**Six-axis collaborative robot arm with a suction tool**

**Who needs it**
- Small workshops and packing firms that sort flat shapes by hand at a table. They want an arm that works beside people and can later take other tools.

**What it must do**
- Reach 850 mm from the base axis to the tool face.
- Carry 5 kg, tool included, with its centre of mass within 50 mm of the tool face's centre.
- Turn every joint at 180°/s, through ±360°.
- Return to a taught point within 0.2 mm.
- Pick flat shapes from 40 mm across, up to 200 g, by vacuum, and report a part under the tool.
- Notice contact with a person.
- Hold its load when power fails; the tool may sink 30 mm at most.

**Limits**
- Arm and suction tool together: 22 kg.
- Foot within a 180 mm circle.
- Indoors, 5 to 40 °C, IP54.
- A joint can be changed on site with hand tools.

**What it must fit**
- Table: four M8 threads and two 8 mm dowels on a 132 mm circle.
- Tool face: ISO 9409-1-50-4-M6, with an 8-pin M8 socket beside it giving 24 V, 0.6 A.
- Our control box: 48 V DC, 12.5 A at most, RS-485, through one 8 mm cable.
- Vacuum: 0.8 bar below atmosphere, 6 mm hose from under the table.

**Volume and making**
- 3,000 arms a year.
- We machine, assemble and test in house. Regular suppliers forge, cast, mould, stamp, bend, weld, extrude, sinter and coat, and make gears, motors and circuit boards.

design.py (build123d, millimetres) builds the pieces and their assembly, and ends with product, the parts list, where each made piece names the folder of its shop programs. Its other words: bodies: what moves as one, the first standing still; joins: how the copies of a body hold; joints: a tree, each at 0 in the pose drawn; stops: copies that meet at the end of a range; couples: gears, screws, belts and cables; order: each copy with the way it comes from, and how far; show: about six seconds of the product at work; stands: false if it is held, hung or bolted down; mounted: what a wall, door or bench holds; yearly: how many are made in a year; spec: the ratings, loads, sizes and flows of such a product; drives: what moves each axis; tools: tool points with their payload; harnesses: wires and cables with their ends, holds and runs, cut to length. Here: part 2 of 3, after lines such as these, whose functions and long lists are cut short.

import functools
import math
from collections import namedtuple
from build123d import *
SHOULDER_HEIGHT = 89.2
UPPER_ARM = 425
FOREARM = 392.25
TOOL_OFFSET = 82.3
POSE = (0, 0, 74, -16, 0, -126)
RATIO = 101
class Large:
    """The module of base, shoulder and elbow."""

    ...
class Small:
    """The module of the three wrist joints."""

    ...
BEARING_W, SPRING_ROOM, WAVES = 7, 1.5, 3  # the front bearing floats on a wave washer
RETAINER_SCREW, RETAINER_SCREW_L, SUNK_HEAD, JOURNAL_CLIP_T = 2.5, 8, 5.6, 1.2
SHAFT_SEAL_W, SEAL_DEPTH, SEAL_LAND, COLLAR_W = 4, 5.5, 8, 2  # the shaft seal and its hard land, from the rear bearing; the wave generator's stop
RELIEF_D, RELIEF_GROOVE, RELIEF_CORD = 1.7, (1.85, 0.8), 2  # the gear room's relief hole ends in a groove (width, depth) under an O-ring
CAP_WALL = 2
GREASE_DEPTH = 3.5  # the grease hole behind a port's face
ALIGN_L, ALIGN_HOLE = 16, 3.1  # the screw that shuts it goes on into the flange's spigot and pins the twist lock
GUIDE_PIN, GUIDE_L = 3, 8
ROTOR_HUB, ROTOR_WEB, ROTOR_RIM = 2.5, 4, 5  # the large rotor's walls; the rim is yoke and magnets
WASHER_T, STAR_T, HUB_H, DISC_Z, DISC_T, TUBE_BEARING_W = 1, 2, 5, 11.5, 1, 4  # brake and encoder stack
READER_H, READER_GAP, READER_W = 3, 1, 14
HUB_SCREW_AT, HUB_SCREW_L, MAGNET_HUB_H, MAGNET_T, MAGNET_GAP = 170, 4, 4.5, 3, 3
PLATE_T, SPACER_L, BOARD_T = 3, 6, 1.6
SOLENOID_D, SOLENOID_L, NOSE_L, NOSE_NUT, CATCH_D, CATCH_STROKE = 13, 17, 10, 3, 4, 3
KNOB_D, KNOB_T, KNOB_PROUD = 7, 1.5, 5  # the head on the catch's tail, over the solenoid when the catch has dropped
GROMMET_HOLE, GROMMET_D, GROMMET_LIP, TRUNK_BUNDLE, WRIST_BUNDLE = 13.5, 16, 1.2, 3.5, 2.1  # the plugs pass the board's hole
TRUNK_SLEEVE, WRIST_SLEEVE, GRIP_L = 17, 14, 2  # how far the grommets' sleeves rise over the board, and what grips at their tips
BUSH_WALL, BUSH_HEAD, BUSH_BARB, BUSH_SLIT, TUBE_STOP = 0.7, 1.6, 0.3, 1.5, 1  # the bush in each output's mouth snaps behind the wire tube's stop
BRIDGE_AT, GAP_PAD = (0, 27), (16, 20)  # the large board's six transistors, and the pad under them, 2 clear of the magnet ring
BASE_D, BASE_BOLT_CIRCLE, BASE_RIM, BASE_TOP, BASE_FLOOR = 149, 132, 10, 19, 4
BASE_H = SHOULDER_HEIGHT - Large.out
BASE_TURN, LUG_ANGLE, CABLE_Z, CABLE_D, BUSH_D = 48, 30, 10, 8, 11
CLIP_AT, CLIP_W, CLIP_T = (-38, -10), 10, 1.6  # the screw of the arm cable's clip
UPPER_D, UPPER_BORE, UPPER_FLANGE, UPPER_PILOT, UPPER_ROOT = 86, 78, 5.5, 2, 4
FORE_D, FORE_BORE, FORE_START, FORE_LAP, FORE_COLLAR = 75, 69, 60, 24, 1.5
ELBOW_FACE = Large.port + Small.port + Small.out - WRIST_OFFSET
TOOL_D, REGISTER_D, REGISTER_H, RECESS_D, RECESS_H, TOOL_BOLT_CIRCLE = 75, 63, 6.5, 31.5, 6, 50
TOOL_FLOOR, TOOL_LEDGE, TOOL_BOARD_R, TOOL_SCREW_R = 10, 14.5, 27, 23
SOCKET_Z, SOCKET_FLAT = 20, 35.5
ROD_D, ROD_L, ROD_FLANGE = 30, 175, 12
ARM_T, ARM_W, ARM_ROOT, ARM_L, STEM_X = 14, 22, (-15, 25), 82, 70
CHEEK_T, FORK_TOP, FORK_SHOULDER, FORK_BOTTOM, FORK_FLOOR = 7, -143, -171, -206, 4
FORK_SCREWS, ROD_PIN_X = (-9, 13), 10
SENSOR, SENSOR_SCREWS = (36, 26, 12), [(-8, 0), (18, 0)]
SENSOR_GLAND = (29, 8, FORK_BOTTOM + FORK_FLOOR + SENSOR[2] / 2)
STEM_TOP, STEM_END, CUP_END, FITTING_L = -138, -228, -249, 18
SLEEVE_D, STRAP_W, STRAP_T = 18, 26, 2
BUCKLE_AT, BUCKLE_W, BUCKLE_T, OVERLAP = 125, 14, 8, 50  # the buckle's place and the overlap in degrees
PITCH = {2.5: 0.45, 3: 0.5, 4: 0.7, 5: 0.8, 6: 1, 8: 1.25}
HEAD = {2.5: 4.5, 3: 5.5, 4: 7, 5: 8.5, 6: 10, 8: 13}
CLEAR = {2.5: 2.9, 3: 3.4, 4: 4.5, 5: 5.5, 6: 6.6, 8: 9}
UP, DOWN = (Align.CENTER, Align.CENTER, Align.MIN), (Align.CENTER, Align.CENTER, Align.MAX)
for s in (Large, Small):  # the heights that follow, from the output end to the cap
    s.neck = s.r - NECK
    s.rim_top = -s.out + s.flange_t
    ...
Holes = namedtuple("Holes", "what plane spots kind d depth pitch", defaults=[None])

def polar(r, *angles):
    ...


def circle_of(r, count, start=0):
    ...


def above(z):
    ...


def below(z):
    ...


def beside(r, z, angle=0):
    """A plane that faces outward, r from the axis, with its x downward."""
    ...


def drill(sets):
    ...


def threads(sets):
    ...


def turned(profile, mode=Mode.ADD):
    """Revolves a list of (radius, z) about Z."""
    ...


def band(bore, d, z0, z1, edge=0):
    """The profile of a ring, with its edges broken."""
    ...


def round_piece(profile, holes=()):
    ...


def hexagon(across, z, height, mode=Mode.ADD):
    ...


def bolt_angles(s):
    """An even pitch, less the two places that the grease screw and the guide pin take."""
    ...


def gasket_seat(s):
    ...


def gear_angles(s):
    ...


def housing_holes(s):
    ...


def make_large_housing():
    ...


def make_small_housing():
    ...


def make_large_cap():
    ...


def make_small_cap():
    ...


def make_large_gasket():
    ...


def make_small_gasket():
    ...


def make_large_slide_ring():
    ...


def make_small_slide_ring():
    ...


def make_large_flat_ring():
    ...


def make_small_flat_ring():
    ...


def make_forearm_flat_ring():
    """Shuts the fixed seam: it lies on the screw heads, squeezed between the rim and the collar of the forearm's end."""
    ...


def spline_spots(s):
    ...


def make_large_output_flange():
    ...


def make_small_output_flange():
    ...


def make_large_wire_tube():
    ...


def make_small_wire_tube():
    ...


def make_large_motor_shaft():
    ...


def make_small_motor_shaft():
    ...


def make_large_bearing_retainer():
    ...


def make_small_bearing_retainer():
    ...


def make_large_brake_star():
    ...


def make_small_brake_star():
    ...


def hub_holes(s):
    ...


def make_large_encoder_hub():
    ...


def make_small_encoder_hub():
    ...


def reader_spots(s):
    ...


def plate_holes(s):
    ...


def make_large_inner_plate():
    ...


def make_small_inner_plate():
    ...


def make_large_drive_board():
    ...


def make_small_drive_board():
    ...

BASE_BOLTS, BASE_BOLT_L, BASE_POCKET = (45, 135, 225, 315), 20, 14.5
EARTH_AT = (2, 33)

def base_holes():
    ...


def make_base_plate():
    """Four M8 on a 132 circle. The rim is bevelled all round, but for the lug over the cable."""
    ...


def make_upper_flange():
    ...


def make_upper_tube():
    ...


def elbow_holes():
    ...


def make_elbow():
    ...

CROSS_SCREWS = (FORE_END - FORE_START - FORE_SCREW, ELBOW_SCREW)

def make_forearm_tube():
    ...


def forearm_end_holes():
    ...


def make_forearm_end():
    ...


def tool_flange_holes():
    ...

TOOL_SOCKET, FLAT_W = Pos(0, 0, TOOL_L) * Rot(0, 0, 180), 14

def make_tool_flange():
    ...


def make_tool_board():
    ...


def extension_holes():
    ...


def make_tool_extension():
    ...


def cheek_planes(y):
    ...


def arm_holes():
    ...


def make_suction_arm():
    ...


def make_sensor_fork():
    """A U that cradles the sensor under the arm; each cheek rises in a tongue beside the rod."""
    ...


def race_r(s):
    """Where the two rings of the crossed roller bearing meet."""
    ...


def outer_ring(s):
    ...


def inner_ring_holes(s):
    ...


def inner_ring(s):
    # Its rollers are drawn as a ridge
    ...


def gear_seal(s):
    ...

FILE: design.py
def flexspline(s):
    r, z = s.flex_d / 2, s.gear_z
    holes = [Holes("", above(z), polar(s.outer_r, *gear_angles(s)), "drill", CLEAR[s.bolt], 2)]
    return round_piece([(r - 0.6, s.hub_face + 1), (r, s.hub_face + 1), (r, z - 2), (s.gear_d / 2, z - 2), (s.gear_d / 2, z), (race_r(s), z), (race_r(s), z - 1.4),
                        (r - 0.6, z - 1.4)], holes)


def circular_spline(s):
    holes = [Holes("", below(s.hub_face), spline_spots(s), "drill", CLEAR[s.bolt], s.spline_w)]
    return round_piece(band(s.flex_d + 0.2, s.spline_d, s.hub_face, s.hub_face + s.spline_w, 0.4), holes)


def wave_generator(s):
    return round_piece(band(s.cam_d, s.flex_d - 1.4, s.hub_face + 1.5, s.hub_face + s.spline_w, 0.3))


def bearing_ring(s, outer):
    # The rings take the room of the seals, and the balls are drawn as a ridge
    race, mid = s.journal / 2 + (2.75 if outer else 2.7), BEARING_W / 2
    balls = [(race, mid - 1.5), (race + 1.5, mid), (race, mid + 1.5)]
    if outer:
        return round_piece(band(2 * race, s.seat_d, 0, BEARING_W, 0.3) + balls[::-1])
    ring = band(s.journal, 2 * race, 0, BEARING_W, 0.3)
    return round_piece(ring[:4] + balls + ring[4:])


def tube_bearing_ring(s, outer):
    # Each ring takes half the room of balls and shields
    middle = (s.tube_d + s.tube_seat_d) / 2
    return round_piece(band(*((middle + 0.1, s.tube_seat_d) if outer else (s.tube_d, middle)), 0, TUBE_BEARING_W, 0.2))


def stator(s):
    """Laminations, with the end turns of the winding on both sides."""
    bore, r, (z0, z1) = s.rotor_d / 2 + 0.5, s.stator_d / 2, s.stack
    return round_piece([(bore, z0), (bore + 1.5, z0), (bore + 2.5, z0 - s.turns), (r - 3.5, z0 - s.turns), (r - 2.2, z0), (r - 0.3, z0), (r, z0 + 0.3), (r, z1),
                        (r - 2.2, z1), (r - 2.2, z1 + s.turns), (bore + 2.5, z1 + s.turns), (bore + 1.5, z1), (bore, z1)])


def rotor(s):
    """Magnets on a steel yoke. The large one's yoke stands on a web."""
    z0, z1 = s.stack[0] - 0.5, s.stack[1] + 0.5
    with BuildPart() as wheel:
        turned(band(s.rotor_seat, s.rotor_d, z0, z1, 0.2))
        if s is Large:
            depth = (z1 - z0 - ROTOR_WEB) / 2
            for z in (z0, z1 - depth):
                turned(band(s.rotor_seat + 2 * ROTOR_HUB, s.rotor_d - 2 * ROTOR_RIM, z, z + depth), Mode.SUBTRACT)
    return wheel.part


def brake_washer(s):
    return round_piece(band(s.tail_d + 0.1, s.tail_d + 9, 0, WASHER_T, 0.2))


def disc_spring(bore, d, t, free):
    """At its free height, hanging from its outer edge; it is drawn into what it presses."""
    return round_piece([(bore / 2, -free), (d / 2, -t), (d / 2, 0), (bore / 2, t - free)])


def wave_washer(s):
    """Hangs under the front bearing's outer ring. It is drawn as fitted, 0.2 into the floor of the seat."""
    bore, d, t, _ = s.bearing_spring
    rise = SPRING_ROOM + 0.2 - t
    rims = [Edge.make_spline([(*polar(r, a)[0], -t - rise * math.sin(math.radians(WAVES * a / 2)) ** 2) for a in range(0, 360, 10)], periodic=True) for r in (bore / 2, d / 2)]
    with BuildPart() as washer:
        add(Solid.extrude(Face.make_surface_from_curves(*rims), (0, 0, t)))
    return washer.part


def shaft_seal(s):
    """Pressed into the retainer, with its open side toward the gear; the lip is drawn free."""
    z, lip, r = s.gear_z - SEAL_DEPTH, s.cam_d / 2 - 0.2, s.seal_d / 2 + 0.1
    back = z + SHAFT_SEAL_W
    return round_piece([(lip + 0.9, back), (r, back), (r, z + 0.4), (r - 0.2, z), (r - 0.9, z), (r - 0.9, back - 1), (lip + 1.3, back - 1), (lip + 0.7, z + 0.5), (lip, z + 0.9)])


def relief_ring(s):
    """Drawn stretched, on the two edges of its groove. It lifts at about 0.1 bar, and lets air and spent grease out into the room behind the slide ring."""
    seated = math.sqrt(RELIEF_CORD ** 2 - RELIEF_GROOVE[0] ** 2) / 2
    with BuildPart() as ring:
        with Locations(above(s.relief_z)):
            Torus(s.flange_hub_r + seated - 0.15, RELIEF_CORD / 2)
    return ring.part


def circlip(groove_d, t):
    r = groove_d / 2
    with BuildPart() as clip:
        with BuildSketch():
            with Locations((-0.4, 0)):
                Circle(r + 2.1)
            with Locations(*polar(r + 1.8, -16, 16)):
                Circle(2.1)
                Circle(0.9, mode=Mode.SUBTRACT)
            Circle(r, mode=Mode.SUBTRACT)
            Rectangle(2 * r, 2.4, align=(Align.MIN, Align.CENTER), mode=Mode.SUBTRACT)
        extrude(amount=t)
    return clip.part


def make_gap_pad():
    """Drawn free; the transistors under the board sink 1 into it. It leads their 3.5 W to the plate and the housing, with a rise of 19 K."""
    with BuildPart() as pad:
        Box(*GAP_PAD, SPACER_L, align=UP)
    return pad.part


def grommet(bore, sleeve):
    """Slit along one side, in the board's middle. Only the tip of its sleeve grips the wires: they twist over all the length below, and not at the plugs."""
    hole, r, grip, top, tip = GROMMET_HOLE / 2 + 0.1, GROMMET_D / 2, bore / 2, BOARD_T + GROMMET_LIP, BOARD_T + sleeve
    return round_piece([(hole - 2, -GROMMET_LIP), (hole, -GROMMET_LIP), (r, 0), (hole, 0), (hole, BOARD_T), (r, BOARD_T), (r, top), (hole - 1, top), (grip + 1.6, tip),
                        (grip + 0.4, tip), (grip, tip - 0.4), (grip, tip - GRIP_L), (grip + 0.8, tip - GRIP_L - 0.8)])


def wire_bush(s):
    """Slit on a slant, so that it springs in and no wire drops into the slit. The wires leave the output over its rounded head, clear of the metal."""
    hole, face = s.tube_d / 2 - 1, s.tube[0] - TUBE_STOP
    bore = hole - BUSH_WALL
    with BuildPart() as bush:
        with BuildSketch(Plane.XZ) as section:
            Polygon((bore, face - BUSH_HEAD), (hole + 2, face - BUSH_HEAD), (hole + 2, face), (hole, face), (hole, s.tube[0]), (hole + BUSH_BARB, s.tube[0]),
                    (hole - 0.2, s.tube[0] + 2), (bore, s.tube[0] + 2), align=None)
            fillet(section.vertices().group_by(Axis.Y)[0].sort_by(Axis.X)[0], 2.2)
        revolve(axis=Axis.Z)
        with Locations(beside(hole, face)):
            Box(4 * hole, BUSH_SLIT, hole + 2, rotation=(0, 0, 45), mode=Mode.SUBTRACT)
    return bush.part


def reader_holes(s):
    return [Holes("", above(s.plate), reader_spots(s), "tap", 2.5, READER_H)]


def encoder_reader(s):
    with BuildPart() as reader:
        with Locations(above(s.plate)), PolarLocations(s.reader_r - 1.5, 1, -s.flat_at):
            Box(8, READER_W, READER_H, align=DOWN)
        drill(reader_holes(s))
    return reader.part


def magnet_holes(s):
    return [Holes("", beside(s.tube_d / 2 + HUB_SCREW_L, HUB_H / 2), [(0, 0)], "tap", 3, HUB_SCREW_L + 1)]


def magnet_ring(s):
    bore, hub, r, top = s.tube_d / 2, s.tube_d / 2 + HUB_SCREW_L, s.magnet_d / 2, MAGNET_HUB_H + MAGNET_T
    return round_piece([(bore, 0), (bore + 1, 0), (bore + 1, 0.5), (hub, 0.5), (hub, MAGNET_HUB_H), (r, MAGNET_HUB_H), (r, top), (bore, top)], magnet_holes(s))


def make_solenoid():
    """Tubular, with an M8 x 0.75 nose. The armature's room gives the stroke."""
    bore, nose = CATCH_D / 2 + 0.03, -PLATE_T - NOSE_NUT
    return round_piece([(bore, -NOSE_L), (3, -NOSE_L), (3, nose), (4, nose), (4, 0), (SOLENOID_D / 2, 0), (SOLENOID_D / 2, SOLENOID_L), (bore, SOLENOID_L),
                        (bore, 14), (3.6, 14), (3.6, 6 - CATCH_STROKE), (bore, 6 - CATCH_STROKE)])


def make_brake_catch():
    """Drawn pulled in, 1 mm clear of the star. With the cap off and no power, two fingers lift it by its head."""
    r, tip, top = CATCH_D / 2, Large.brake + WASHER_T + CATCH_STROKE - Large.plate - PLATE_T, SOLENOID_L + KNOB_PROUD + CATCH_STROKE
    return round_piece([(0, tip), (r - 0.4, tip), (r, tip + 0.4), (r, 6), (3.5, 6), (3.5, 14), (r, 14), (r, top - KNOB_T), (KNOB_D / 2, top - KNOB_T), (KNOB_D / 2, top), (0, top)])


# ---------------------------------------------------------------- standard parts
def shank(d, length):
    tip = 0.12 * d
    return [(0, -length), (d / 2 - tip, -length), (d / 2, tip - length), (d / 2, 0)]


def socket_screw(d, length, head=None):
    """ISO 4762; with a head height of its own, a pan head."""
    r, head = HEAD[d] / 2, head or d
    with BuildPart() as screw:
        turned([*shank(d, length), (r, 0), (r, head - 0.1 * d), (r - 0.1 * d, head), (0, head)])
        hexagon({2.5: 2, 3: 2.5, 4: 3, 6: 5, 8: 6}[d], head, -0.55 * head, Mode.SUBTRACT)
    return screw.part


def retainer_screw():
    """ISO 10642; the origin is on top of its head."""
    d = RETAINER_SCREW
    with BuildPart() as screw:
        turned([*shank(d, RETAINER_SCREW_L)[:3], (d / 2, (d - SUNK_HEAD) / 2), (SUNK_HEAD / 2, 0), (0, 0)])
        hexagon(1.5, 0, -1.1, Mode.SUBTRACT)
    return screw.part


def interface_screw(s):
    """Hexagon screw with a captive washer; the origin is under the washer."""
    washer, head = (0.8, 2.8) if s.bolt == 4 else (0.5, 2)
    with BuildPart() as screw:
        turned([*shank(s.bolt, s.bolt_l - washer), (s.bolt, 0), (s.bolt, washer), (0, washer)])
        hexagon(HEAD[s.bolt], washer, head)
    return screw.part


def set_screw(length):
    with BuildPart() as screw:
        turned([*shank(3, length), (0, 0)])
        hexagon(1.5, 0, -1.6, Mode.SUBTRACT)
    return screw.part


def dowel(d, length):
    r = d / 2 + 0.005  # m6
    return round_piece([(0, 0), (r - 0.3, 0), (r, 0.3), (r, length - 0.3), (r - 0.3, length), (0, length)])


def standoff(length, stud, depth):
    """M3, male below and female above."""
    with BuildPart() as post:
        turned([*shank(3, stud), (0, 0)])
        hexagon(5, 0, length)
        with Locations(above(length)):
            Cylinder(1.5, depth, align=DOWN, mode=Mode.SUBTRACT)
    return post.part


def make_cable_bush():
    bore, r = CABLE_D / 2, BUSH_D / 2 + 0.3
    return round_piece([(bore, -16), (r - 0.5, -16), (r, -15), (r, 0), (r + 1, 0), (r + 1, 1.5), (bore + 1, 4), (bore, 4)])


def make_cable_clip():
    """A rubber-lined P-clip; the origin is under its screw, and the cable runs along X."""
    eye = (-CLIP_AT[1], CABLE_Z - BASE_FLOOR)
    with BuildPart() as clip:  # band and lining are drawn as one
        with BuildSketch(Plane.YZ):
            with Locations(eye):
                Circle(eye[1])
            Polygon((-4, 0), (eye[0], 0), (eye[0], CLIP_T), (-4, CLIP_T), align=None)
            with Locations(eye):
                Circle(CABLE_D / 2 - 0.1, mode=Mode.SUBTRACT)
        extrude(amount=CLIP_W / 2, both=True)
        Cylinder(CLEAR[3] / 2, CLIP_T, align=UP, mode=Mode.SUBTRACT)
    return clip.part


def make_tool_socket():
    """M8 eight-pin panel connector (IEC 61076-2-104)."""
    with BuildPart() as socket:
        turned([(0, -8), (4, -8), (4, 7), (2.8, 7), (2.8, 2), (0, 2)])
        hexagon(10, 0, 2)
    return socket.part


def make_socket_cap():
    return round_piece([(4, 2), (5.2, 2), (5.2, 7.5), (4, 9), (0, 9.5), (0, 7.6), (4, 7.6)])


def make_suction_stem():
    """Hexagon sleeve with an M8 x 1 shank; M5 at both ends."""
    with BuildPart() as stem:  # its sprung plunger is drawn as one with the sleeve
        turned([(0, STEM_END), (3.5, STEM_END), (3.5, -ROD_L - ARM_T - 7), (4, -ROD_L - ARM_T - 7), (4, -ROD_L), (0, -ROD_L)])
        hexagon(11, -ROD_L, STEM_TOP + ROD_L)
        turned([(0, STEM_END), (2.5, STEM_END), (2.5, STEM_END + 6), (1.5, STEM_END + 6), (1.5, STEM_TOP - 6), (2.5, STEM_TOP - 6), (2.5, STEM_TOP), (0, STEM_TOP)], Mode.SUBTRACT)
    return stem.part


def thin_nut(across, height):
    """M8 fine."""
    with BuildPart() as nut:
        hexagon(across, 0, height)
        Cylinder(4, height, align=UP, mode=Mode.SUBTRACT)
    return nut.part


def make_hose_fitting():
    """A push-in fitting, with its release collar on top."""
    with BuildPart() as fitting:
        turned([(0, -4), (2.5, -4), (2.5, 0), (5, 0), (5, FITTING_L), (4.2, FITTING_L), (4.2, FITTING_L + 1), (6, FITTING_L + 1), (6, FITTING_L + 2), (0, FITTING_L + 2)])
        hexagon(11, 0, FITTING_L - 2)
        Cylinder(1.25, 4 * FITTING_L, mode=Mode.SUBTRACT)
    return fitting.part


def make_cup_nipple():
    with BuildPart() as nipple:
        turned([(0, -10), (2.7, -10), (3.4, -8), (3, -8), (3, 0), (2.5, 0), (2.5, 4), (0, 4)])
        hexagon(11, -4, 4)
        Cylinder(1.25, 30, mode=Mode.SUBTRACT)
    return nipple.part


def make_suction_cup():
    """One bellows, 20 across."""
    end = CUP_END - STEM_END
    return round_piece([(2.9, -4), (5.5, -4), (6, -8), (10, -12), (7, -15.5), (10, end + 0.5), (9.3, end), (5.5, -15.5), (8.4, -12), (5, -10), (2.9, -10)])


def sensor_holes():
    return [Holes("", below(FORK_BOTTOM + FORK_FLOOR), SENSOR_SCREWS, "tap", 3, 5)]


def make_part_sensor():
    with BuildPart() as sensor:
        with Locations((sum(ARM_ROOT) / 2, 0, FORK_BOTTOM + FORK_FLOOR)):
            Box(*SENSOR, align=UP)
        fillet(sensor.edges().filter_by(Axis.Z), 2)
        with Locations(Plane(SENSOR_GLAND, z_dir=(1, 0, 0))):
            Cone(3.2, 2.5, 7, align=DOWN)
        drill(sensor_holes())
    return sensor.part


def strap_eye(d):
    return d / 2 + STRAP_T + SLEEVE_D / 2


def strap(d):
    """A hook-and-loop band round a tube, with a loop for the sleeve at +X; its end goes through a buckle and is folded back."""
    with BuildPart() as loop:
        with BuildSketch() as outline:
            Circle(d / 2 + STRAP_T)
            with Locations((strap_eye(d), 0)):
                Circle(SLEEVE_D / 2 + STRAP_T)
            fillet(outline.vertices().filter_by(lambda v: abs(v.Y) > 1), 6)
            with BuildLine(mode=Mode.PRIVATE):
                overlap = CenterArc((0, 0), d / 2 + 1.5 * STRAP_T, BUCKLE_AT, OVERLAP)
            SlotArc(overlap, 2 * STRAP_T)
            Circle(d / 2, mode=Mode.SUBTRACT)
            with Locations((strap_eye(d), 0)):
                Circle(SLEEVE_D / 2, mode=Mode.SUBTRACT)
        extrude(amount=STRAP_W / 2, both=True)
        with BuildSketch(beside(d / 2 + 0.5, 0, BUCKLE_AT)):
            RectangleRounded(STRAP_W + 5, BUCKLE_W, 3)
        extrude(amount=BUCKLE_T)
    return loop.part


# ---------------------------------------------------------------- where everything stands
def hung(module, angle):
    """The wrist module whose port sits on this module's output."""
    return module * Pos(0, 0, -Small.out - Small.port) * Rot(0, 0, angle) * Rot(0, -90, 0)


def port_of(module, s):
    return module * beside(s.port, 0).location


TABLE = Pos(0, 0, BASE_BOLT_L - BASE_RIM)  # the mounting face; the base bolts go this deep into it
TABLE_HOLE = TABLE.position + (-283, 231, 0)
BASE = TABLE * Rot(0, 0, BASE_TURN)
J1 = TABLE * Pos(0, 0, SHOULDER_HEIGHT) * Rot(0, 0, POSE[0])
J2 = port_of(J1, Large) * Pos(0, 0, Large.out) * Rot(0, 0, 180 + POSE[1])
J3 = J2 * Pos(UPPER_ARM, 0, 0) * Rot(0, 0, 180)
ELBOW = J3 * Pos(0, 0, -Large.out - ELBOW_FACE) * Rot(0, 0, 180 + POSE[2])
J4 = ELBOW * Pos(FOREARM, 0, 0) * Rot(0, 180, 0)
J5 = hung(J4, 180 + POSE[3])
J6 = hung(J5, POSE[4] - 90)
TOOL = J6 * Pos(0, 0, -TOOL_OFFSET) * Rot(0, 0, POSE[5])
UPPER_TUBE = port_of(J2, Large)
FORE_TUBE = ELBOW * beside(FORE_START, 0).location
FORE_FLANGE = port_of(J4, Small) * Pos(0, 0, Small.out)
STEM = TOOL * Pos(STEM_X, 0, 0)
UPPER_STRAP = UPPER_TUBE * Pos(0, 0, 110) * Rot(0, 0, -125)
FORE_STRAPS = [FORE_TUBE * Pos(0, 0, z) * Rot(0, 0, turn) for z, turn in ((35, -100), (190, -130))]

# Each joint: its name, its size, its module, the face that its output flange is screwed to, and the bodies of module and output.
Joint = namedtuple("Joint", "name s at face housing output")
JOINTS = [Joint("base", Large, J1, BASE * Pos(0, 0, BASE_H), "shoulder link", "foot"),
          Joint("shoulder", Large, J2, port_of(J1, Large), "upper arm", "shoulder link"),
          Joint("elbow", Large, J3, ELBOW * Pos(0, 0, ELBOW_FACE), "upper arm", "forearm"),
          Joint("wrist 1", Small, J4, port_of(J5, Small), "forearm", "wrist link 1"),
          Joint("wrist 2", Small, J5, port_of(J6, Small), "wrist link 1", "wrist link 2"),
          Joint("wrist 3", Small, J6, TOOL * TOOL_SOCKET, "wrist link 2", "tool")]
LARGE_FACES = [j.face for j in JOINTS[:3]]
SMALL_FACES = [*(j.face for j in JOINTS[3:]), port_of(J4, Small)]
TUBE_FACES = [port_of(J2, Large), port_of(J3, Large)]
SEAMS = [*((f, Large) for f in LARGE_FACES), *((f, Small) for f in SMALL_FACES)]


def inside(s, piece, z=0, spots=((0, 0),), turn=Rot(0, 0, 0)):
    """Copies of a piece in the three modules of one size."""
    return [j.at * Pos(x, y, z) * turn * piece for j in JOINTS if j.s is s for x, y in spots]


def on_output(s, piece, z=0, spots=((0, 0),)):
    """Copies of a piece that turns with the output, in the three modules of one size."""
    return [j.face * Pos(x, y, s.out + z) * piece for j in JOINTS if j.s is s for x, y in spots]


def hub_screw(shaft_d):
    return beside(shaft_d / 2 + HUB_SCREW_L, HUB_H / 2, HUB_SCREW_AT).location


if __name__ == "__main__":
    L, S = Large, Small
    solenoid, catch, spacer, plug = make_solenoid(), make_brake_catch(), standoff(SPACER_L, 8, 5), set_screw(4)
    reader_screw, cap_screw, guide_pin = socket_screw(2.5, 6), socket_screw(3, 8, 2.4), dowel(GUIDE_PIN, GUIDE_L)
    large_screw, small_screw, tube_screw = socket_screw(L.bolt, L.gear_bolt_l), socket_screw(S.bolt, S.gear_bolt_l), socket_screw(4, 14)
    large_hex, small_hex, base_bolt = interface_screw(L), interface_screw(S), socket_screw(8, BASE_BOLT_L)
    tool_screw, fork_screw, short_screw, forearm_strap = socket_screw(6, 18), socket_screw(4, 12), socket_screw(3, 6), strap(FORE_D)
    sensor_screw, grub, nose_nut = socket_screw(3, 8), set_screw(HUB_SCREW_L), thin_nut(10, NOSE_NUT)
    upper_flange, cross_screw, align_screw = make_upper_flange(), set_screw(8), set_screw(ALIGN_L)
    trunk_grommet, wrist_grommet, sunk_screw = grommet(TRUNK_BUNDLE, TRUNK_SLEEVE), grommet(WRIST_BUNDLE, WRIST_SLEEVE), retainer_screw()
    assembly = Compound(children=[
        BASE * make_base_plate(),  # Base plate-1
        *[BASE * Pos(x, y, BASE_RIM) * base_bolt for x, y in polar(BASE_BOLT_CIRCLE / 2, *BASE_BOLTS)],  # Base bolt
        BASE * beside(BASE_D / 2, CABLE_Z, 180).location * make_cable_bush(),  # Cable bush-1
        BASE * Pos(*EARTH_AT, BASE_FLOOR + 1) * socket_screw(3, 4),  # Earth screw-1
        BASE * Pos(*CLIP_AT, BASE_FLOOR) * make_cable_clip(),  # Cable clip-1
        BASE * Pos(*CLIP_AT, BASE_FLOOR + CLIP_T) * socket_screw(3, 5),  # Clip screw-1
        UPPER_TUBE * make_upper_tube(),  # Upper tube-1
        *[f * upper_flange for f in TUBE_FACES],  # Upper flange
        *[f * Pos(x, y, UPPER_FLANGE) * tube_screw for f in TUBE_FACES for x, y in polar(L.bolt_r, *bolt_angles(L))],  # Tube screw
        ELBOW * make_elbow(),  # Elbow-1
        FORE_TUBE * make_forearm_tube(),  # Forearm tube-1
        FORE_FLANGE * make_forearm_end(),  # Forearm end-1
        *[FORE_TUBE * beside(FORE_D / 2 - 0.1, z, 180).location * cross_screw for z in CROSS_SCREWS],  # Cross screw
        TOOL * make_tool_flange(),  # Tool flange-1
        TOOL * Pos(0, 0, TOOL_LEDGE) * make_tool_board(),  # Tool board-1
        *[TOOL * Pos(x, y, TOOL_LEDGE + BOARD_T) * short_screw for x, y in polar(TOOL_SCREW_R, 90, 270)],  # Tool board screw
        TOOL * beside(SOCKET_FLAT, SOCKET_Z).location * make_tool_socket(),  # Tool socket-1
        TOOL * beside(SOCKET_FLAT, SOCKET_Z).location * make_socket_cap(),  # Socket cap-1
        *inside(L, make_large_housing()),  # Large housing
        *inside(L, make_large_cap()),  # Large cap
        *inside(L, make_large_gasket(), turn=gasket_seat(L).location),  # Large gasket
        *on_output(L, make_large_output_flange()),  # Large output flange
        *on_output(L, make_large_wire_tube()),  # Large wire tube
        *on_output(L, make_large_slide_ring()),  # Large slide ring
        *on_output(L, make_large_flat_ring()),  # Large flat ring
        *inside(L, outer_ring(L)),  # Large output bearing outer ring
        *on_output(L, inner_ring(L)),  # Large output bearing inner ring
        *inside(L, gear_seal(L)),  # Large gear seal
        *inside(L, flexspline(L)),  # Large flexspline
        *on_output(L, circular_spline(L)),  # Large circular spline
        *inside(L, wave_generator(L)),  # Large wave generator
        *inside(L, bearing_ring(L, True), -L.out),  # Large bearing outer ring
        *inside(L, bearing_ring(L, True), L.gear_z),  # Large bearing outer ring
        *inside(L, bearing_ring(L, False), -L.out),  # Large bearing inner ring
        *inside(L, bearing_ring(L, False), L.gear_z),  # Large bearing inner ring
        *on_output(L, wave_washer(L), -L.out),  # Large bearing spring
        *inside(L, make_large_bearing_retainer()),  # Large bearing retainer
        *inside(L, circlip(L.journal_groove_d, JOURNAL_CLIP_T), L.journal_clip),  # Large bearing circlip
        *inside(L, shaft_seal(L)),  # Large shaft seal
        *on_output(L, relief_ring(L)),  # Large relief ring
        *on_output(L, wire_bush(L)),  # Large wire bush
        *inside(L, make_large_motor_shaft()),  # Large motor shaft
        *inside(L, stator(L)),  # Large stator
        *inside(L, rotor(L)),  # Large rotor
        *inside(L, brake_washer(L), L.brake),  # Large brake washer
        *inside(L, brake_washer(L), L.brake + WASHER_T + STAR_T),  # Large brake washer
        *inside(L, make_large_brake_star(), L.brake + WASHER_T),  # Large brake star
        *inside(L, disc_spring(*L.brake_spring), L.spring_foot, turn=Rot(180, 0, 0)),  # Large brake spring
        *inside(L, circlip(L.groove_d, L.clip_t), L.clip),  # Large circlip
        *inside(L, make_large_encoder_hub(), turn=Rot(0, 0, HUB_SCREW_AT)),  # Large encoder hub
        *inside(L, tube_bearing_ring(L, True), L.steady),  # Large tube bearing outer ring
        *inside(L, tube_bearing_ring(L, False), L.steady),  # Large tube bearing inner ring
        *inside(L, round_piece(band(L.tail_d + 4, L.disc_d, 0, DISC_T)), L.disc),  # Large encoder disc
        *inside(L, encoder_reader(L)),  # Large encoder reader
        *inside(L, make_large_inner_plate(), L.plate),  # Large inner plate
        *inside(L, make_gap_pad(), L.plate + PLATE_T, [BRIDGE_AT]),  # Gap pad
        *inside(L, magnet_ring(L), L.magnet, turn=Rot(0, 0, HUB_SCREW_AT)),  # Large magnet ring
        *inside(L, make_large_drive_board(), L.board),  # Large drive board
        *inside(L, standoff(L.pillar_l, 6, 7), L.board + BOARD_T, polar(L.post_r, *L.posts)),  # Large cap pillar
        *inside(L, large_screw, L.gear_z - L.gear_w, polar(L.outer_r, *gear_angles(L)), Rot(180, 0, 0)),  # Large gear screw
        *on_output(L, Rot(180, 0, 0) * large_screw, L.screw_seat, spline_spots(L)),  # Large gear screw
        *[f * Pos(x, y, L.flange_t) * large_hex for f in LARGE_FACES for x, y in polar(L.bolt_r, *bolt_angles(L))],  # Large interface screw
        *inside(S, make_small_housing()),  # Small housing
        *inside(S, make_small_cap()),  # Small cap
        *inside(S, make_small_gasket(), turn=gasket_seat(S).location),  # Small gasket
        *on_output(S, make_small_output_flange()),  # Small output flange
        *on_output(S, make_small_wire_tube()),  # Small wire tube
        *on_output(S, make_small_slide_ring()),  # Small slide ring
        *on_output(S, make_small_flat_ring()),  # Small flat ring
        *inside(S, outer_ring(S)),  # Small output bearing outer ring
        *on_output(S, inner_ring(S)),  # Small output bearing inner ring
        *inside(S, gear_seal(S)),  # Small gear seal
        *inside(S, flexspline(S)),  # Small flexspline
        *on_output(S, circular_spline(S)),  # Small circular spline
        *inside(S, wave_generator(S)),  # Small wave generator
        *inside(S, bearing_ring(S, True), -S.out),  # Small bearing outer ring
        *inside(S, bearing_ring(S, True), S.gear_z),  # Small bearing outer ring
        *inside(S, bearing_ring(S, False), -S.out),  # Small bearing inner ring
        *inside(S, bearing_ring(S, False), S.gear_z),  # Small bearing inner ring
        *on_output(S, wave_washer(S), -S.out),  # Small bearing spring
        *inside(S, make_small_bearing_retainer()),  # Small bearing retainer
        *inside(S, circlip(S.journal_groove_d, JOURNAL_CLIP_T), S.journal_clip),  # Small bearing circlip
        *inside(S, shaft_seal(S)),  # Small shaft seal
        *on_output(S, relief_ring(S)),  # Small relief ring
        *on_output(S, wire_bush(S)),  # Small wire bush
        *inside(S, make_small_motor_shaft()),  # Small motor shaft
        *inside(S, stator(S)),  # Small stator
        *inside(S, rotor(S)),  # Small rotor
        *inside(S, brake_washer(S), S.brake),  # Small brake washer
        *inside(S, brake_washer(S), S.brake + WASHER_T + STAR_T),  # Small brake washer
        *inside(S, make_small_brake_star(), S.brake + WASHER_T),  # Small brake star
        *inside(S, disc_spring(*S.brake_spring), S.spring_foot, turn=Rot(180, 0, 0)),  # Small brake spring
        *inside(S, circlip(S.groove_d, S.clip_t), S.clip),  # Small circlip
        *inside(S, make_small_encoder_hub(), turn=Rot(0, 0, HUB_SCREW_AT)),  # Small encoder hub
        *inside(S, tube_bearing_ring(S, True), S.steady),  # Small tube bearing outer ring
        *inside(S, tube_bearing_ring(S, False), S.steady),  # Small tube bearing inner ring
        *inside(S, round_piece(band(S.tail_d + 4, S.disc_d, 0, DISC_T)), S.disc),  # Small encoder disc
        *inside(S, encoder_reader(S)),  # Small encoder reader
        *inside(S, make_small_inner_plate(), S.plate),  # Small inner plate
        *inside(S, magnet_ring(S), S.magnet, turn=Rot(0, 0, HUB_SCREW_AT)),  # Small magnet ring
        *inside(S, make_small_drive_board(), S.board),  # Small drive board
        *inside(S, standoff(S.pillar_l, 6, 7), S.board + BOARD_T, polar(S.post_r, *S.posts)),  # Small cap pillar
        *inside(S, small_screw, S.gear_z - S.gear_w, polar(S.outer_r, *gear_angles(S)), Rot(180, 0, 0)),  # Small gear screw
        *on_output(S, Rot(180, 0, 0) * small_screw, S.screw_seat, spline_spots(S)),  # Small gear screw
        *[f * Pos(x, y, S.flange_t) * small_hex for f in SMALL_FACES for x, y in polar(S.bolt_r, *bolt_angles(S))],  # Small interface screw
        *[c for s in (L, S) for c in inside(s, sunk_screw, s.retainer_face, polar(s.retainer_r, *s.retainer_screws), Rot(180, 0, 0))],  # Retainer screw
        *[c for s in (L, S) for c in inside(s, solenoid, s.plate + PLATE_T, [(s.catch_r, 0)])],  # Solenoid
        *[c for s in (L, S) for c in inside(s, catch, s.plate + PLATE_T, [(s.catch_r, 0)])],  # Brake catch
        *[c for s in (L, S) for c in inside(s, nose_nut, s.plate - NOSE_NUT, [(s.catch_r, 0)], Rot(0, 0, 30))],  # Solenoid nut
        *[c for s in (L, S) for c in inside(s, grub, s.disc - HUB_H, turn=hub_screw(s.tail_d))],  # Hub screw
        *[c for s in (L, S) for c in inside(s, grub, s.magnet, turn=hub_screw(s.tube_d))],  # Hub screw
        *[c for s in (L, S) for c in inside(s, reader_screw, s.plate + PLATE_T, reader_spots(s))],  # Reader screw
        *[c for s in (L, S) for c in inside(s, spacer, s.plate + PLATE_T, polar(s.post_r, *s.posts))],  # Board standoff
        *[c for s in (L, S) for c in inside(s, cap_screw, s.boss + CAP_WALL, polar(s.post_r, *s.posts))],  # Cap screw
        *[f * Pos(-s.bolt_r, 0, 2 - GUIDE_L) * guide_pin for f, s in SEAMS],  # Guide pin
        *[f * beside(s.neck - 0.3, -GREASE_DEPTH).location * align_screw for f, s in SEAMS[:6]],  # Alignment screw
        *[f * beside(s.neck - 0.3, -GREASE_DEPTH).location * plug for f, s in [(f, L) for f in TUBE_FACES] + SEAMS[6:]],  # Grease screw
        *[j.at * Pos(0, 0, j.s.board) * trunk_grommet for j in JOINTS[:2]],  # Trunk grommet
        *[j.at * Pos(0, 0, j.s.board) * wrist_grommet for j in JOINTS[2:]],  # Wrist grommet
        TOOL * make_tool_extension(),  # Tool extension-1
        *[TOOL * Pos(x, y, -ROD_FLANGE) * Rot(180, 0, 0) * tool_screw for x, y in circle_of(TOOL_BOLT_CIRCLE / 2, 4, 45)],  # Tool screw
        TOOL * Pos(TOOL_BOLT_CIRCLE / 2, 0, -6) * dowel(6, 12),  # Tool pin-1
        TOOL * Pos(ROD_PIN_X, 0, -ROD_L - 2) * guide_pin,  # Guide pin
        *[f * Pos(-L.bolt_r, 0, 2 - GUIDE_L) * guide_pin for f in TUBE_FACES],  # Guide pin
        TOOL * make_suction_arm(),  # Suction arm-1
        TOOL * below(8 - ROD_L - ARM_T).location * socket_screw(8, 16),  # Rod screw-1
        TOOL * make_sensor_fork(),  # Sensor fork-1
        *[TOOL * face.location * Pos(x, 0) * fork_screw for face in cheek_planes(ROD_D / 2 + CHEEK_T) for x in FORK_SCREWS],  # Fork screw
        TOOL * make_part_sensor(),  # Part sensor-1
        *[TOOL * below(FORK_BOTTOM).location * Pos(x, y) * sensor_screw for x, y in SENSOR_SCREWS],  # Sensor screw
        STEM * make_suction_stem(),  # Suction stem-1
        STEM * Pos(0, 0, -ROD_L - ARM_T - 4) * thin_nut(13, 4),  # Stem nut-1
        STEM * Pos(0, 0, STEM_TOP) * make_hose_fitting(),  # Hose fitting-1
        STEM * Pos(0, 0, STEM_END) * make_cup_nipple(),  # Cup nipple-1
        STEM * Pos(0, 0, STEM_END) * make_suction_cup(),  # Suction cup-1
        FORE_FLANGE * make_forearm_flat_ring(),  # Forearm flat ring-1
        UPPER_STRAP * strap(UPPER_D),  # Upper arm strap-1
        *[at * forearm_strap for at in FORE_STRAPS],  # Forearm strap
    ])


# ---------------------------------------------------------------- the product's lists
def way(at, x=0, y=0, z=1):
    return (at * Pos(x, y, z)).position - at.position


def spot(at, x, y, z):
    return (at * Pos(x, y, z)).position


def copies(piece, count, batch=0):
    return [f"{piece}-{batch * count + k + 1}" for k in range(count)]


def own(i, *pieces, batch=0):
    """Joint i's copies of pieces that come in both sizes."""
    return [f"{JOINTS[i].s.name} {piece}-{i % 3 + 3 * batch + 1}" for piece in pieces]


def on_posts(i, piece):
    """Joint i's copies of a piece of which modules of both sizes have as many as posts."""
    return copies(piece, sum(len(j.s.posts) for j in JOINTS[:i + 1]))[-len(JOINTS[i].s.posts):]


def put(what, at, travel, x=0, y=0, z=1):
    return {"put": what, "from": way(at, x, y, z), "travel": travel}


def made(name, material, finish, holes=()):
    screwed = threads(holes)
    return {name: {"folder": name.lower().replace(" ", "_"), "material": material, "finish": finish, **({"threads": screwed} if screwed else {})}}


def bought(what, finish, material, grams, *screwed, **more):
    return {"bought": what, "finish": finish, "material": material, "grams": grams, **({"threads": list(screwed)} if screwed else {}), **more}


def thread(male, d, z0, z1, pitch=None):
    return {"male": male, "d": d, "pitch": pitch or PITCH[d], "from": [0, 0, z0], "to": [0, 0, z1]}


ALU, BRIGHT, GREY, BLUE = "aluminium 6061-T6", "aluminium", "#595a5c paint", "#8db4d2 plastic"
GEAR_PARTS = ("output bearing outer ring", "output bearing inner ring", "flexspline", "circular spline", "wave generator", "gear seal")

def module_pieces(s, size, gear_grams, motor, motor_grams):
    n = s.name
    gear = f"strain wave reducer size {size}, hollow hat type with crossed roller bearing, ratio {RATIO}"
    return {
        **made(f"{n} housing", "aluminium A380", GREY, housing_holes(s)), **made(f"{n} cap", "PP", BLUE), **made(f"{n} gasket", "foam", "black rubber"),
        **made(f"{n} output flange", ALU, BRIGHT), **made(f"{n} wire tube", ALU, BRIGHT), **made(f"{n} slide ring", "PTFE", "white plastic"),
        **made(f"{n} flat ring", "rubber NBR", "black rubber"), **made(f"{n} brake star", "steel C45", "blackened steel"),
        **made(f"{n} motor shaft", "steel C45", "blackened steel"), **made(f"{n} encoder hub", ALU, BRIGHT, hub_holes(s)),
        **made(f"{n} inner plate", "aluminium 5052-H32", BRIGHT, plate_holes(s)), **made(f"{n} drive board", "FR4", "green"), **made(f"{n} bearing retainer", ALU, BRIGHT),
        **{f"{n} {part}": bought(gear, "steel", "steel", grams, *(threads(inner_ring_holes(s)) if "inner" in part else ())) for part, grams in zip(GEAR_PARTS, gear_grams)},
        f"{n} gear seal": bought(gear, "black rubber", "rubber NBR", 3),
        **{f"{n} bearing {ring} ring": bought(f"ball bearing {s.bearing} 2RS, {s.journal} x {s.seat_d} x {BEARING_W}", "steel", "bearing steel 100Cr6", 11 if s is Large else 9)
           for ring in ("outer", "inner")},
        # The rear bearing takes the wave generator's thrust both ways: 185 N at the most in a large joint, 60 in a small one.
        f"{n} bearing circlip": bought(f"circlip DIN 471 {s.journal} x {JOURNAL_CLIP_T}, thickness chosen in steps of 0.05", "blackened steel", "spring steel", 1.5, flexible=True),
        f"{n} shaft seal": bought(f"radial shaft seal {s.cam_d} x {s.seal_d} x {SHAFT_SEAL_W}, springless, for grease", "black rubber", "rubber NBR", 2),
        f"{n} relief ring": bought(f"O-ring {s.relief_ring} x {RELIEF_CORD}", "black rubber", "rubber NBR", 1),
        f"{n} wire bush": bought(f"slit snap bush for a {s.tube_d - 2} hole", "black plastic", "PA6", 0.4, flexible=True),
        **{f"{n} tube bearing {ring} ring": bought(f"ball bearing {s.tube_bearing} ZZ, {s.tube_d} x {s.tube_seat_d} x {TUBE_BEARING_W}", "steel", "bearing steel 100Cr6", 1.7)
           for ring in ("outer", "inner")},
        f"{n} circlip": bought(f"circlip DIN 471 {s.tail_d} x {s.clip_t}", "blackened steel", "spring steel", 1, flexible=True),
        f"{n} stator": bought(motor, "copper", "steel", motor_grams[0]), f"{n} rotor": bought(motor, "blackened steel", "steel", motor_grams[1]),
        f"{n} brake washer": bought(f"graphite-impregnated bronze friction washer {s.tail_d} x {s.tail_d + 9} x {WASHER_T}", "bronze", "phosphor bronze", 3),
        # The brake springs work on the flat of their curves, at 480 and 100 N. Each joint is tested to slip at 180 to 230 N m, or 33 to 41:
        # about twice what weight and payload ask or more, and under the gears' momentary limits of 284 and 54.
        # The wave washers are pressed in by 1.1, and give 100 and 60 N; 0.3 of tolerance changes that by a quarter.
        **{f"{n} {use} spring": bought("{4} {1} x {0} x {2}, {3} high".format(*sizes, kind), "blackened steel", "spring steel", 1.4 if s is Large else 0.9, flexible=True)
           for use, kind, sizes in (("brake", "disc spring", s.brake_spring), ("bearing", "wave spring washer", s.bearing_spring))},
        f"{n} encoder disc": bought(f"reflective optical code disc {s.disc_d}, 1000 lines and an index", "chrome", "glass", 2),
        f"{n} encoder reader": bought(f"optical encoder reader 3.3 V on its metal bracket, for a {s.disc_d} disc", "black paint", ALU, 2, *threads(reader_holes(s))),
        f"{n} magnet ring": bought(f"absolute encoder magnet ring {s.magnet_d} x {s.tube_d} x {MAGNET_T}, NdFeB N45SH, magnetised across its diameter, on a non-magnetic hub",
                                   "dark grey plastic", "steel", s.magnet_d // 2, *threads(magnet_holes(s))),
        f"{n} cap pillar": bought(f"hexagon standoff M3 x {s.pillar_l}, male-female", "brass", "brass", 3, thread(True, 3, 0, -6), thread(False, 3, s.pillar_l, s.pillar_l - 7)),
        f"{n} gear screw": {"bought": f"ISO4762 M{s.bolt}x{s.gear_bolt_l}"},
        f"{n} interface screw": bought(f"hexagon screw M{s.bolt} x {s.bolt_l} with captive washer (ISO 10644), A2-80", "stainless steel", "stainless steel 304", s.bolt - 2,
                                       thread(True, s.bolt, 0, 0.8 - s.bolt_l)),
    }


# Through gears of 75 and 70 %, with the drag of their seals, the motors give 109 and 11.1 N m without end, and 154 and 28.1 at their peak.
pieces = {
    **module_pieces(Large, 25, (470, 400, 135, 190, 120), "frameless servo motor kit 85, 48 V 460 W, 0.12 N m/A, 12 A, 17 A peak", (520, 185)),
    **module_pieces(Small, 14, (160, 115, 50, 52, 30), "frameless servo motor kit 50, 48 V 70 W, 0.075 N m/A, 2.1 A, 5.3 A peak", (160, 32)),
    **made("Base plate", ALU, BRIGHT, base_holes()), **made("Upper tube", ALU, BRIGHT), **made("Upper flange", ALU, BRIGHT), **made("Elbow", "aluminium A356", GREY, elbow_holes()),
    **made("Forearm tube", ALU, BRIGHT), **made("Forearm end", ALU, BRIGHT, forearm_end_holes()), **made("Tool flange", ALU, BRIGHT, tool_flange_holes()),
    **made("Tool board", "FR4", "green"), **made("Tool extension", ALU, BRIGHT, extension_holes()), **made("Suction arm", ALU, BRIGHT, arm_holes()),
    **made("Sensor fork", ALU, BRIGHT), **made("Forearm flat ring", "rubber NBR", "black rubber"),
    **{name: {"bought": what} for name, what in {
        "Earth screw": "ISO4762 M3x4", "Clip screw": "ISO4762 M3x5", "Cross screw": "ISO4026 M3x8", "Tool board screw": "ISO4762 M3x6", "Reader screw": "ISO4762 M2.5x6",
        "Guide pin": "ISO2338 3x8", "Grease screw": "ISO4026 M3x4", "Alignment screw": f"ISO4026 M3x{ALIGN_L}", "Tool pin": "ISO2338 6x12",
        "Retainer screw": f"ISO10642 M{RETAINER_SCREW}x{RETAINER_SCREW_L}", "Rod screw": "ISO4762 M8x16", "Sensor screw": "ISO4762 M3x8"}.items()},
    **{name: {"bought": what, "finish": "zinc steel"} for name, what in {
        "Tube screw": "ISO4762 M4x14", "Tool screw": "ISO4762 M6x18", "Fork screw": "ISO4762 M4x12", "Base bolt": f"ISO4762 M8x{BASE_BOLT_L}"}.items()},
    "Gap pad": bought("self-adhesive thermal gap pad {} x {} x {}, 3 W/mK".format(*GAP_PAD, SPACER_L), "grey rubber", "silicone", 6),
    **{f"{use} grommet": bought(f"slit sleeved cable grommet {bore} for a {GROMMET_HOLE} hole", "black rubber", "rubber EPDM", 1)
       for use, bore in (("Trunk", TRUNK_BUNDLE), ("Wrist", WRIST_BUNDLE))},
    "Cable clip": bought(f"rubber-lined P-clip for an {CABLE_D} mm cable", "zinc steel", "steel", 3),
    "Hub screw": bought("set screw M3 x 4 with a brass tip", "blackened steel", "steel", 0.2, thread(True, 3, 0, -HUB_SCREW_L)),
    "Cap screw": bought("pan head screw M3 x 8, T10 (ISO 14583)", "stainless steel", "stainless steel 304", 1, thread(True, 3, 0, -8)),
    "Board standoff": bought(f"hexagon standoff M3 x {SPACER_L}, male-female", "brass", "brass", 1, thread(True, 3, 0, -8), thread(False, 3, SPACER_L, SPACER_L - 5)),
    "Solenoid": bought("tubular lock solenoid 12 V 1.5 W with return spring and hardened, headed catch", "zinc steel", "steel", 14, thread(True, 8, 0, -PLATE_T - NOSE_NUT, 0.75)),
    "Solenoid nut": bought("lock nut M8 x 0.75", "zinc steel", "steel", 1, thread(False, 8, 0, NOSE_NUT, 0.75)),
    "Brake catch": bought("tubular lock solenoid 12 V 1.5 W with return spring and hardened, headed catch", "steel", "steel", 5),
    "Cable bush": bought("strain relief bush 11 for an 8 mm cable", "grey rubber", "rubber EPDM", 2),
    "Tool socket": bought("M8 panel socket, 8 pins, with leads", "nickel", "brass", 6, thread(True, 8, 0, -8, 0.5), thread(True, 8, 2, 7, 1)),
    "Socket cap": bought("M8 protective cap", "nickel", "brass", 3, thread(False, 8, 2, 7.6, 1)),
    "Part sensor": bought("diffuse photoelectric sensor 24 V with brass inserts and 5 m lead", "black plastic", "ABS", 20, *threads(sensor_holes())),
    "Suction stem": bought("suction cup stem M8 x 1, 90 long", "nickel", "brass", 42, thread(True, 8, -ROD_L, -ROD_L - ARM_T - 7, 1),
                           thread(False, 5, STEM_TOP, STEM_TOP - 6), thread(False, 5, STEM_END, STEM_END + 6)),
    "Stem nut": bought("lock nut M8 x 1", "brass", "brass", 3, thread(False, 8, 0, 4, 1)),
    "Hose fitting": bought("push-in fitting M5 for 6 mm hose", "nickel", "brass", 8, thread(True, 5, 0, -4)),
    "Cup nipple": bought("suction cup nipple M5", "brass", "brass", 4, thread(True, 5, 0, 4)),
    "Suction cup": bought("bellows suction cup 20", "#ece8e0 plastic", "silicone", 2),
    "Upper arm strap": bought("hook-and-loop strap 26 x 400", "black fabric", "fabric", 12),
    "Forearm strap": bought("hook-and-loop strap 26 x 350", "black fabric", "fabric", 10),
}

bodies = {
    "foot": ["Base plate-1"], "shoulder link": [],
    "upper arm": ["Upper tube-1", *copies("Upper flange", 2), *copies("Tube screw", 20), *copies("Grease screw", 2), *copies("Guide pin", 2, 4), "Upper arm strap-1"],
    "forearm": ["Elbow-1", "Forearm tube-1", "Forearm end-1", *copies("Cross screw", 2), "Forearm flat ring-1", *copies("Small interface screw", 8, 3), "Guide pin-7",
                "Grease screw-3", *copies("Forearm strap", 2)],
    "wrist link 1": [], "wrist link 2": [],
    "tool": ["Tool flange-1", "Tool board-1", *copies("Tool board screw", 2), "Tool socket-1", "Socket cap-1", "Tool extension-1", *copies("Tool screw", 4), "Tool pin-1",
             "Guide pin-8", "Suction arm-1", "Rod screw-1", "Sensor fork-1", *copies("Fork screw", 4), "Part sensor-1", *copies("Sensor screw", 2), "Suction stem-1",
             "Stem nut-1", "Hose fitting-1", "Cup nipple-1", "Suction cup-1"],
}
joins = [["Cable bush-1", "Base plate-1", "press"], ["Forearm tube-1", "Elbow-1", "glue"], ["Forearm end-1", "Forearm tube-1", "glue"],
         *([flange, "Upper tube-1", "weld"] for flange in copies("Upper flange", 2)),  # TIG butt welds, dressed flush
         *([pad, plate, "glue"] for pad, plate in zip(copies("Gap pad", 3), copies("Large inner plate", 3))),
         ["Forearm flat ring-1", "Forearm end-1", "press"], ["Tool pin-1", "Tool extension-1", "press"], ["Suction cup-1", "Cup nipple-1", "press"],
         ["Upper arm strap-1", "Upper tube-1", "tie"], *([name, "Forearm tube-1", "tie"] for name in copies("Forearm strap", 2)),  # closed by hook and loop
         *([pin, holder, "press"] for pin, holder in zip(copies("Guide pin", 10), (
             "Base plate-1", "Large housing-1", "Elbow-1", "Small housing-2", "Small housing-3", "Tool flange-1", "Small housing-1", "Tool extension-1",
             "Large housing-2", "Large housing-3")))]
GROMMETS = copies("Trunk grommet", 2) + copies("Wrist grommet", 4)
SLEEVES = 2 * [TRUNK_SLEEVE] + 4 * [WRIST_SLEEVE]
GAP_PADS = [[pad] for pad in copies("Gap pad", 3)] + 3 * [[]]
joints, couples, drives, stops = [], [], [], []
for i, j in enumerate(JOINTS):
    s, axis = j.s, {"at": j.at.position, "axis": way(j.at)}
    motor, brake, star = f"{j.name} rotor", f"{j.name} brake", f"{j.name} brake star"
    bodies[j.housing] += [*own(i, "housing", "cap", "gasket", "output bearing outer ring", "flexspline", "gear seal", "stator", "encoder reader", "inner plate", "drive board"),
                          *own(i, "bearing outer ring", batch=1), *copies(f"{s.name} gear screw", s.gear_bolts, i % 3), *copies(f"{s.name} cap pillar", len(s.posts), i % 3),
                          f"Solenoid-{i + 1}", f"Solenoid nut-{i + 1}", *copies("Reader screw", 2, i), *on_posts(i, "Board standoff"), *on_posts(i, "Cap screw"),
                          *own(i, "bearing retainer", "shaft seal"), *on_posts(i, "Retainer screw"), GROMMETS[i], *GAP_PADS[i]]
    bodies[j.output] += [*own(i, "output flange", "wire tube", "slide ring", "flat ring", "output bearing inner ring", "circular spline", "bearing outer ring", "magnet ring"),
                         *copies(f"{s.name} gear screw", s.gear_bolts, 3 + i % 3), *copies(f"{s.name} interface screw", len(bolt_angles(s)), i % 3),
                         *own(i, "bearing spring", "tube bearing inner ring", "relief ring", "wire bush"), f"Guide pin-{i + 1}", f"Alignment screw-{i + 1}", f"Hub screw-{i + 7}"]
    bodies[motor] = [*own(i, "motor shaft", "wave generator", "rotor", "bearing inner ring", "brake washer", "brake spring", "circlip", "encoder hub", "encoder disc"),
                     *own(i, "tube bearing outer ring", "bearing circlip"), *own(i, "bearing inner ring", "brake washer", batch=1), f"Hub screw-{i + 1}"]
    bodies[brake], bodies[star] = [f"Brake catch-{i + 1}"], own(i, "brake star")
    joins += [[*own(i, "stator", "housing"), "glue"], [*own(i, "rotor", "motor shaft"), "glue"], [*own(i, "wave generator", "motor shaft"), "press"],
              *([*own(i, "bearing inner ring", batch=k), *own(i, "motor shaft"), "press"] for k in (0, 1)), [*own(i, "encoder disc", "encoder hub"), "glue"],
              [*own(i, "wire tube", "output flange"), "glue"], [*own(i, "flat ring", "slide ring"), "press"],
              [*own(i, "tube bearing outer ring", "encoder hub"), "glue"], [*own(i, "circlip", "motor shaft"), "snap"], [GROMMETS[i], *own(i, "drive board"), "press"],
              [*own(i, "shaft seal", "bearing retainer"), "press"], [*own(i, "bearing circlip", "motor shaft"), "snap"],
              [*own(i, "relief ring", "output flange"), "snap"], [*own(i, "wire bush", "output flange"), "snap"]]
    parent, child = (j.output, j.housing) if i < 2 else (j.housing, j.output)  # base and shoulder stand on their outputs
    # The controller counts its two turns from the stretched arm, not from this pose, and keeps the links from meeting (the elbow within 160)
    joints.insert(i, {"name": j.name, "type": "hinge", "on": parent, "moves": child, **axis, "range": [-360, 360]})
    joints += [{"name": motor, "type": "hinge", "on": j.housing, "moves": motor, **axis},
               {"name": star, "type": "hinge", "on": motor, "moves": star, **axis, "holds_by": [*own(i, "brake washer", batch=1), *own(i, "brake star")]},
               {"name": brake, "type": "slide", "on": j.housing, "moves": brake, "at": spot(j.at, s.catch_r, 0, s.plate), "axis": way(j.at, z=-1),
                "range": [0, CATCH_STROKE], "holds_by": [f"Solenoid-{i + 1}", f"Brake catch-{i + 1}"]}]  # the coil holds it in, its spring out
    stops += [{"joint": brake, "at": end, "between": [f"Brake catch-{i + 1}", f"Solenoid-{i + 1}"]} for end in (0, CATCH_STROKE)]
    couples.append({"follows": motor, "drive": j.name, "ratio": -RATIO if i < 2 else RATIO, "between": own(i, "wave generator", "circular spline"), "unit": True})
    rated, peak = (108, 150) if s is Large else (11, 28)  # the gear's limit for mean torque, the controller's for peaks
    drives.append({"joint": j.name, "by": own(i, "stator", "rotor"), "rated": rated, "peak": peak, "speed": 180, "brake": True})


def seam_steps(k):
    """Guide pin and interface screws go into a face first; the screws stand out for the twist lock."""
    face, s = SEAMS[k]
    return [put([f"Guide pin-{k + 1}"], face, 10), put(copies(f"{s.name} interface screw", len(bolt_angles(s)), k if s is Large else k - 3), face, 15)]


def module_group(i, *port_steps):
    """A joint as it is built on the bench: shaft, gear and flange from the output end, the rest from the cap end."""
    j = JOINTS[i]
    s, at = j.s, j.at
    front, rear = (lambda what, travel=110: put(what, at, travel, z=-1)), (lambda what, travel=80: put(what, at, travel))
    return {"group": j.name, "steps": [
        {"put": own(i, "housing")}, rear(own(i, "stator")),
        {"group": f"{j.name} shaft", "steps": [{"put": own(i, "bearing retainer")}, rear(own(i, "shaft seal"), 10), front(own(i, "motor shaft")),
                                               rear(own(i, "bearing inner ring", "bearing outer ring", batch=1)), rear(own(i, "bearing circlip"))]},
        front([f"@{j.name} shaft"]), front(on_posts(i, "Retainer screw"), 50),  # the retainer is bedded in flange sealant
        front(own(i, *GEAR_PARTS), 50), front(copies(f"{s.name} gear screw", s.gear_bolts, i % 3), 50),  # an anvil under the shaft's tail takes the pressing
        front(own(i, "bearing inner ring", "bearing outer ring"), 15), rear(own(i, "rotor")),
        front(own(i, "slide ring"), 20), front(own(i, "flat ring"), 20),
        {"group": f"{j.name} output", "steps": [{"put": own(i, "output flange")}, rear(own(i, "relief ring"), 20), rear(own(i, "bearing spring"), 20)]},
        front([f"@{j.name} output"]), front(copies(f"{s.name} gear screw", s.gear_bolts, 3 + i % 3), 35),
        rear(own(i, "brake washer")), rear(own(i, "brake star")), rear(own(i, "brake washer", batch=1)), rear(own(i, "brake spring")), rear(own(i, "circlip")),
        {"group": f"{j.name} hub", "steps": [{"put": own(i, "encoder hub")}, rear(own(i, "tube bearing outer ring", "tube bearing inner ring"), 10)]},
        rear(own(i, "wire tube"), 140), rear([f"@{j.name} hub"]),  # the tube's bond sets while its bearing centres it
        put([f"Hub screw-{i + 1}"], at * hub_screw(s.tail_d), 6), rear(own(i, "encoder disc")),
        rear(own(i, "magnet ring")), put([f"Hub screw-{i + 7}"], at * hub_screw(s.tube_d), 6),
        {"group": f"{j.name} plate", "steps": [{"put": own(i, "inner plate")}, front(own(i, "encoder reader"), 10), rear(copies("Reader screw", 2, i), 10),
                                               rear([f"Solenoid-{i + 1}", f"Brake catch-{i + 1}"], 20), front([f"Solenoid nut-{i + 1}"], 20),
                                               *(rear([pad], 10) for pad in GAP_PADS[i])]},
        rear([f"@{j.name} plate"]), rear(on_posts(i, "Board standoff")), rear(own(i, "drive board")),
        rear(copies(f"{s.name} cap pillar", len(s.posts), i % 3)), front(own(i, "wire bush"), 10), *port_steps]}


def twist_lock(group, k, flange_moves):
    """The heads pass the keyholes, and a short turn locks them. The alignment screw pins a joint's flange; an open spanner then tightens the screws through the seam."""
    # At 3 N m the ten M4 carry 290 N m by friction, more than the brake lets through; the M3 take 1.3 N m.
    # Slide ring and flat ring are parked on the housing until then; the order has them in their places from the start
    (face, s), sign = SEAMS[k], 1 if flange_moves else -1
    return [{**put([f"@{group}"], face, 12, z=sign), "turn": {"at": face.position, "axis": way(face), "angle": -sign * s.twist}},
            put([f"Alignment screw-{k + 1}" if k < 6 else "Grease screw-3"], face, 40, x=1, z=0)]


def tube_screws(k):
    """Five from each side, between the tube's two flanges."""
    return [{"put": copies("Tube screw", 5, 2 * k + half), "path": [way(TUBE_FACES[k], z=15), way(TUBE_FACES[k], y=side, z=0)]} for half, side in enumerate((60, -60))]


def tube_port(k):
    return [put([f"Grease screw-{k + 1}"], TUBE_FACES[k], 20, x=1, z=0), put([f"Guide pin-{k + 9}"], TUBE_FACES[k], 10)]


# Screws and nuts go in with medium thread locker, but for the cap screws; the bonded seats take retaining compound, the forearm tube epoxy.
order = [
    {"put": ["Base plate-1"]}, put(copies("Base bolt", 4), BASE, 40), put(["Cable bush-1"], BASE, 20, x=-1, z=0), put(["Earth screw-1"], BASE, 30),
    put(["Cable clip-1"], BASE, 30), put(["Clip screw-1"], BASE, 30), *seam_steps(0),
    module_group(0, *seam_steps(1), module_group(1, *tube_port(0)), *twist_lock("shoulder", 1, True)),  # the shoulder's alignment screw goes in from below
    *twist_lock("base", 0, True),
    {"group": "upper arm", "steps": [{"put": ["Upper tube-1"]}, *(put([flange], face, 10, z=-1) for flange, face in zip(copies("Upper flange", 2), TUBE_FACES))]},
    put(["@upper arm"], UPPER_TUBE, 10), *tube_screws(0),
    module_group(2, *tube_port(1)), put(["@elbow"], UPPER_TUBE, 10), *tube_screws(1),
    {"group": "forearm", "steps": [{"put": ["Forearm end-1"]}, put(["Forearm tube-1"], FORE_FLANGE, 30), put(["Cross screw-1"], FORE_FLANGE, 10, x=1, z=0),
                                   put(["Elbow-1"], FORE_FLANGE, 30), put(["Cross screw-2"], FORE_FLANGE, 30, x=1, z=0), *seam_steps(2)]},
    *twist_lock("forearm", 2, False),
    module_group(3, *seam_steps(6)), *twist_lock("wrist 1", 6, False), {"put": ["Forearm flat ring-1"], "in_place": "opened"},  # parked on the tube until now
    module_group(4, *seam_steps(3)), *twist_lock("wrist 2", 3, False),
    module_group(5, *seam_steps(4)), *twist_lock("wrist 3", 4, False),
    {"group": "tool flange", "steps": [{"put": ["Tool flange-1"]}, put(["Tool board-1"], TOOL, 30), put(copies("Tool board screw", 2), TOOL, 30),
                                       put(["Tool socket-1"], TOOL, 15, x=1, z=0), put(["Socket cap-1"], TOOL, 10, x=1, z=0), *seam_steps(5)]},
    *twist_lock("tool flange", 5, False),
    *(put(what, j.at, 60) for i, j in enumerate(JOINTS) for what in ([GROMMETS[i]], own(i, "gasket"), own(i, "cap"), on_posts(i, "Cap screw"))),
    {"group": "extension", "steps": [{"put": ["Tool extension-1"]}, put(["Tool pin-1"], TOOL, 12), put(["Guide pin-8"], TOOL, 10, z=-1)]},
    put(["@extension"], TOOL, 10, z=-1), put(copies("Tool screw", 4), TOOL, 20, z=-1), put(["Suction arm-1"], TOOL, 10, z=-1), put(["Rod screw-1"], TOOL, 30, z=-1),
    {"group": "sensor", "steps": [{"put": ["Sensor fork-1"]}, put(["Part sensor-1"], TOOL, 70), put(copies("Sensor screw", 2), TOOL, 10, z=-1)]},
    put(["@sensor"], TOOL, 50, z=-1), put(copies("Fork screw", 2), TOOL, 15, y=1, z=0), put(copies("Fork screw", 2, 1), TOOL, 15, y=-1, z=0),
    put(["Suction stem-1"], TOOL, 55), put(["Stem nut-1"], TOOL, 45, z=-1), put(["Hose fitting-1"], TOOL, 10), put(["Cup nipple-1"], TOOL, 10, z=-1),
    put(["Suction cup-1"], TOOL, 10, z=-1), {"put": ["Upper arm strap-1", *copies("Forearm strap", 2)], "in_place": "tied"},
]


# ---------------------------------------------------------------- wiring
# Supply: 48 V, 4 A mean, from the control box, which limits it to 12.5 A; cable, wires and plugs bear that as far as the elbow. There a slow 5 A fuse
# guards the wrist's wires and plugs, and the tool board has 1 A. The arm cable brings 48 V, earth and RS-485 to the base; its first 0.4 m of 6 are drawn.
# A power pair and a bus pair go on from board to board through the wire tubes. The bus pair is twisted, and listed as two loose wires
# Stop: the box's energy absorber takes what the motors feed back, and stays on the arm's side of its two contactors. The stop button has the arm braked
# to rest, then opens the contactors, whose break contacts empty the rail into the absorber. Under 42 V each drive board cuts its gate drivers and its
# solenoid, and the catch drops; a coasting motor gives 38 V at most. Each board clamps surges from 57 V.
# Each drive board steps down to 12 V, 0.6 A (gate drivers, solenoid) and 3.3 V, 0.25 A (processor, encoders). Its three half bridges feed the motor by J5
# (large 12 A, 17 at peak; small 2.1 A, 5.3 for a second; the processor works the winding's heat out from the current), and Q7 switches the solenoid by J6.
# U5 reads the output's magnet ring, which tells the motor's turn; the index of the motor encoder (J7) gives the exact angle, and the joint's turn is kept in flash.
# The tool board ends the bus and gives the M8 socket 0, 12 or 24 V, 0.6 A. Vacuum hose and sensor lead run outside: the lead to an input of the
# control box, the hose to an ejector and its valve under the table
# Size and number of the wires of each pole. Where a joint twists them they are thin and fine-stranded, in PTFE that slides on itself, and bear the twist
# on the stretch from grommet to bush alone: 128 mm at base and shoulder, 125 at the elbow, 103 in the wrist
BASE_WIRE, SHOULDER_WIRE, FIXED_WIRE = ("AWG22 flex PTFE", 3), ("AWG20 flex PTFE", 2), ("AWG18 silicone", 1)
WRIST_WIRE, BUS_WIRE = ("AWG24 flex PTFE", 1), ("AWG26 flex PTFE", 1)
POWER, BUS = {"GND": "black", "+48V": "red"}, {"BUS_A": "white", "BUS_B": "black"}
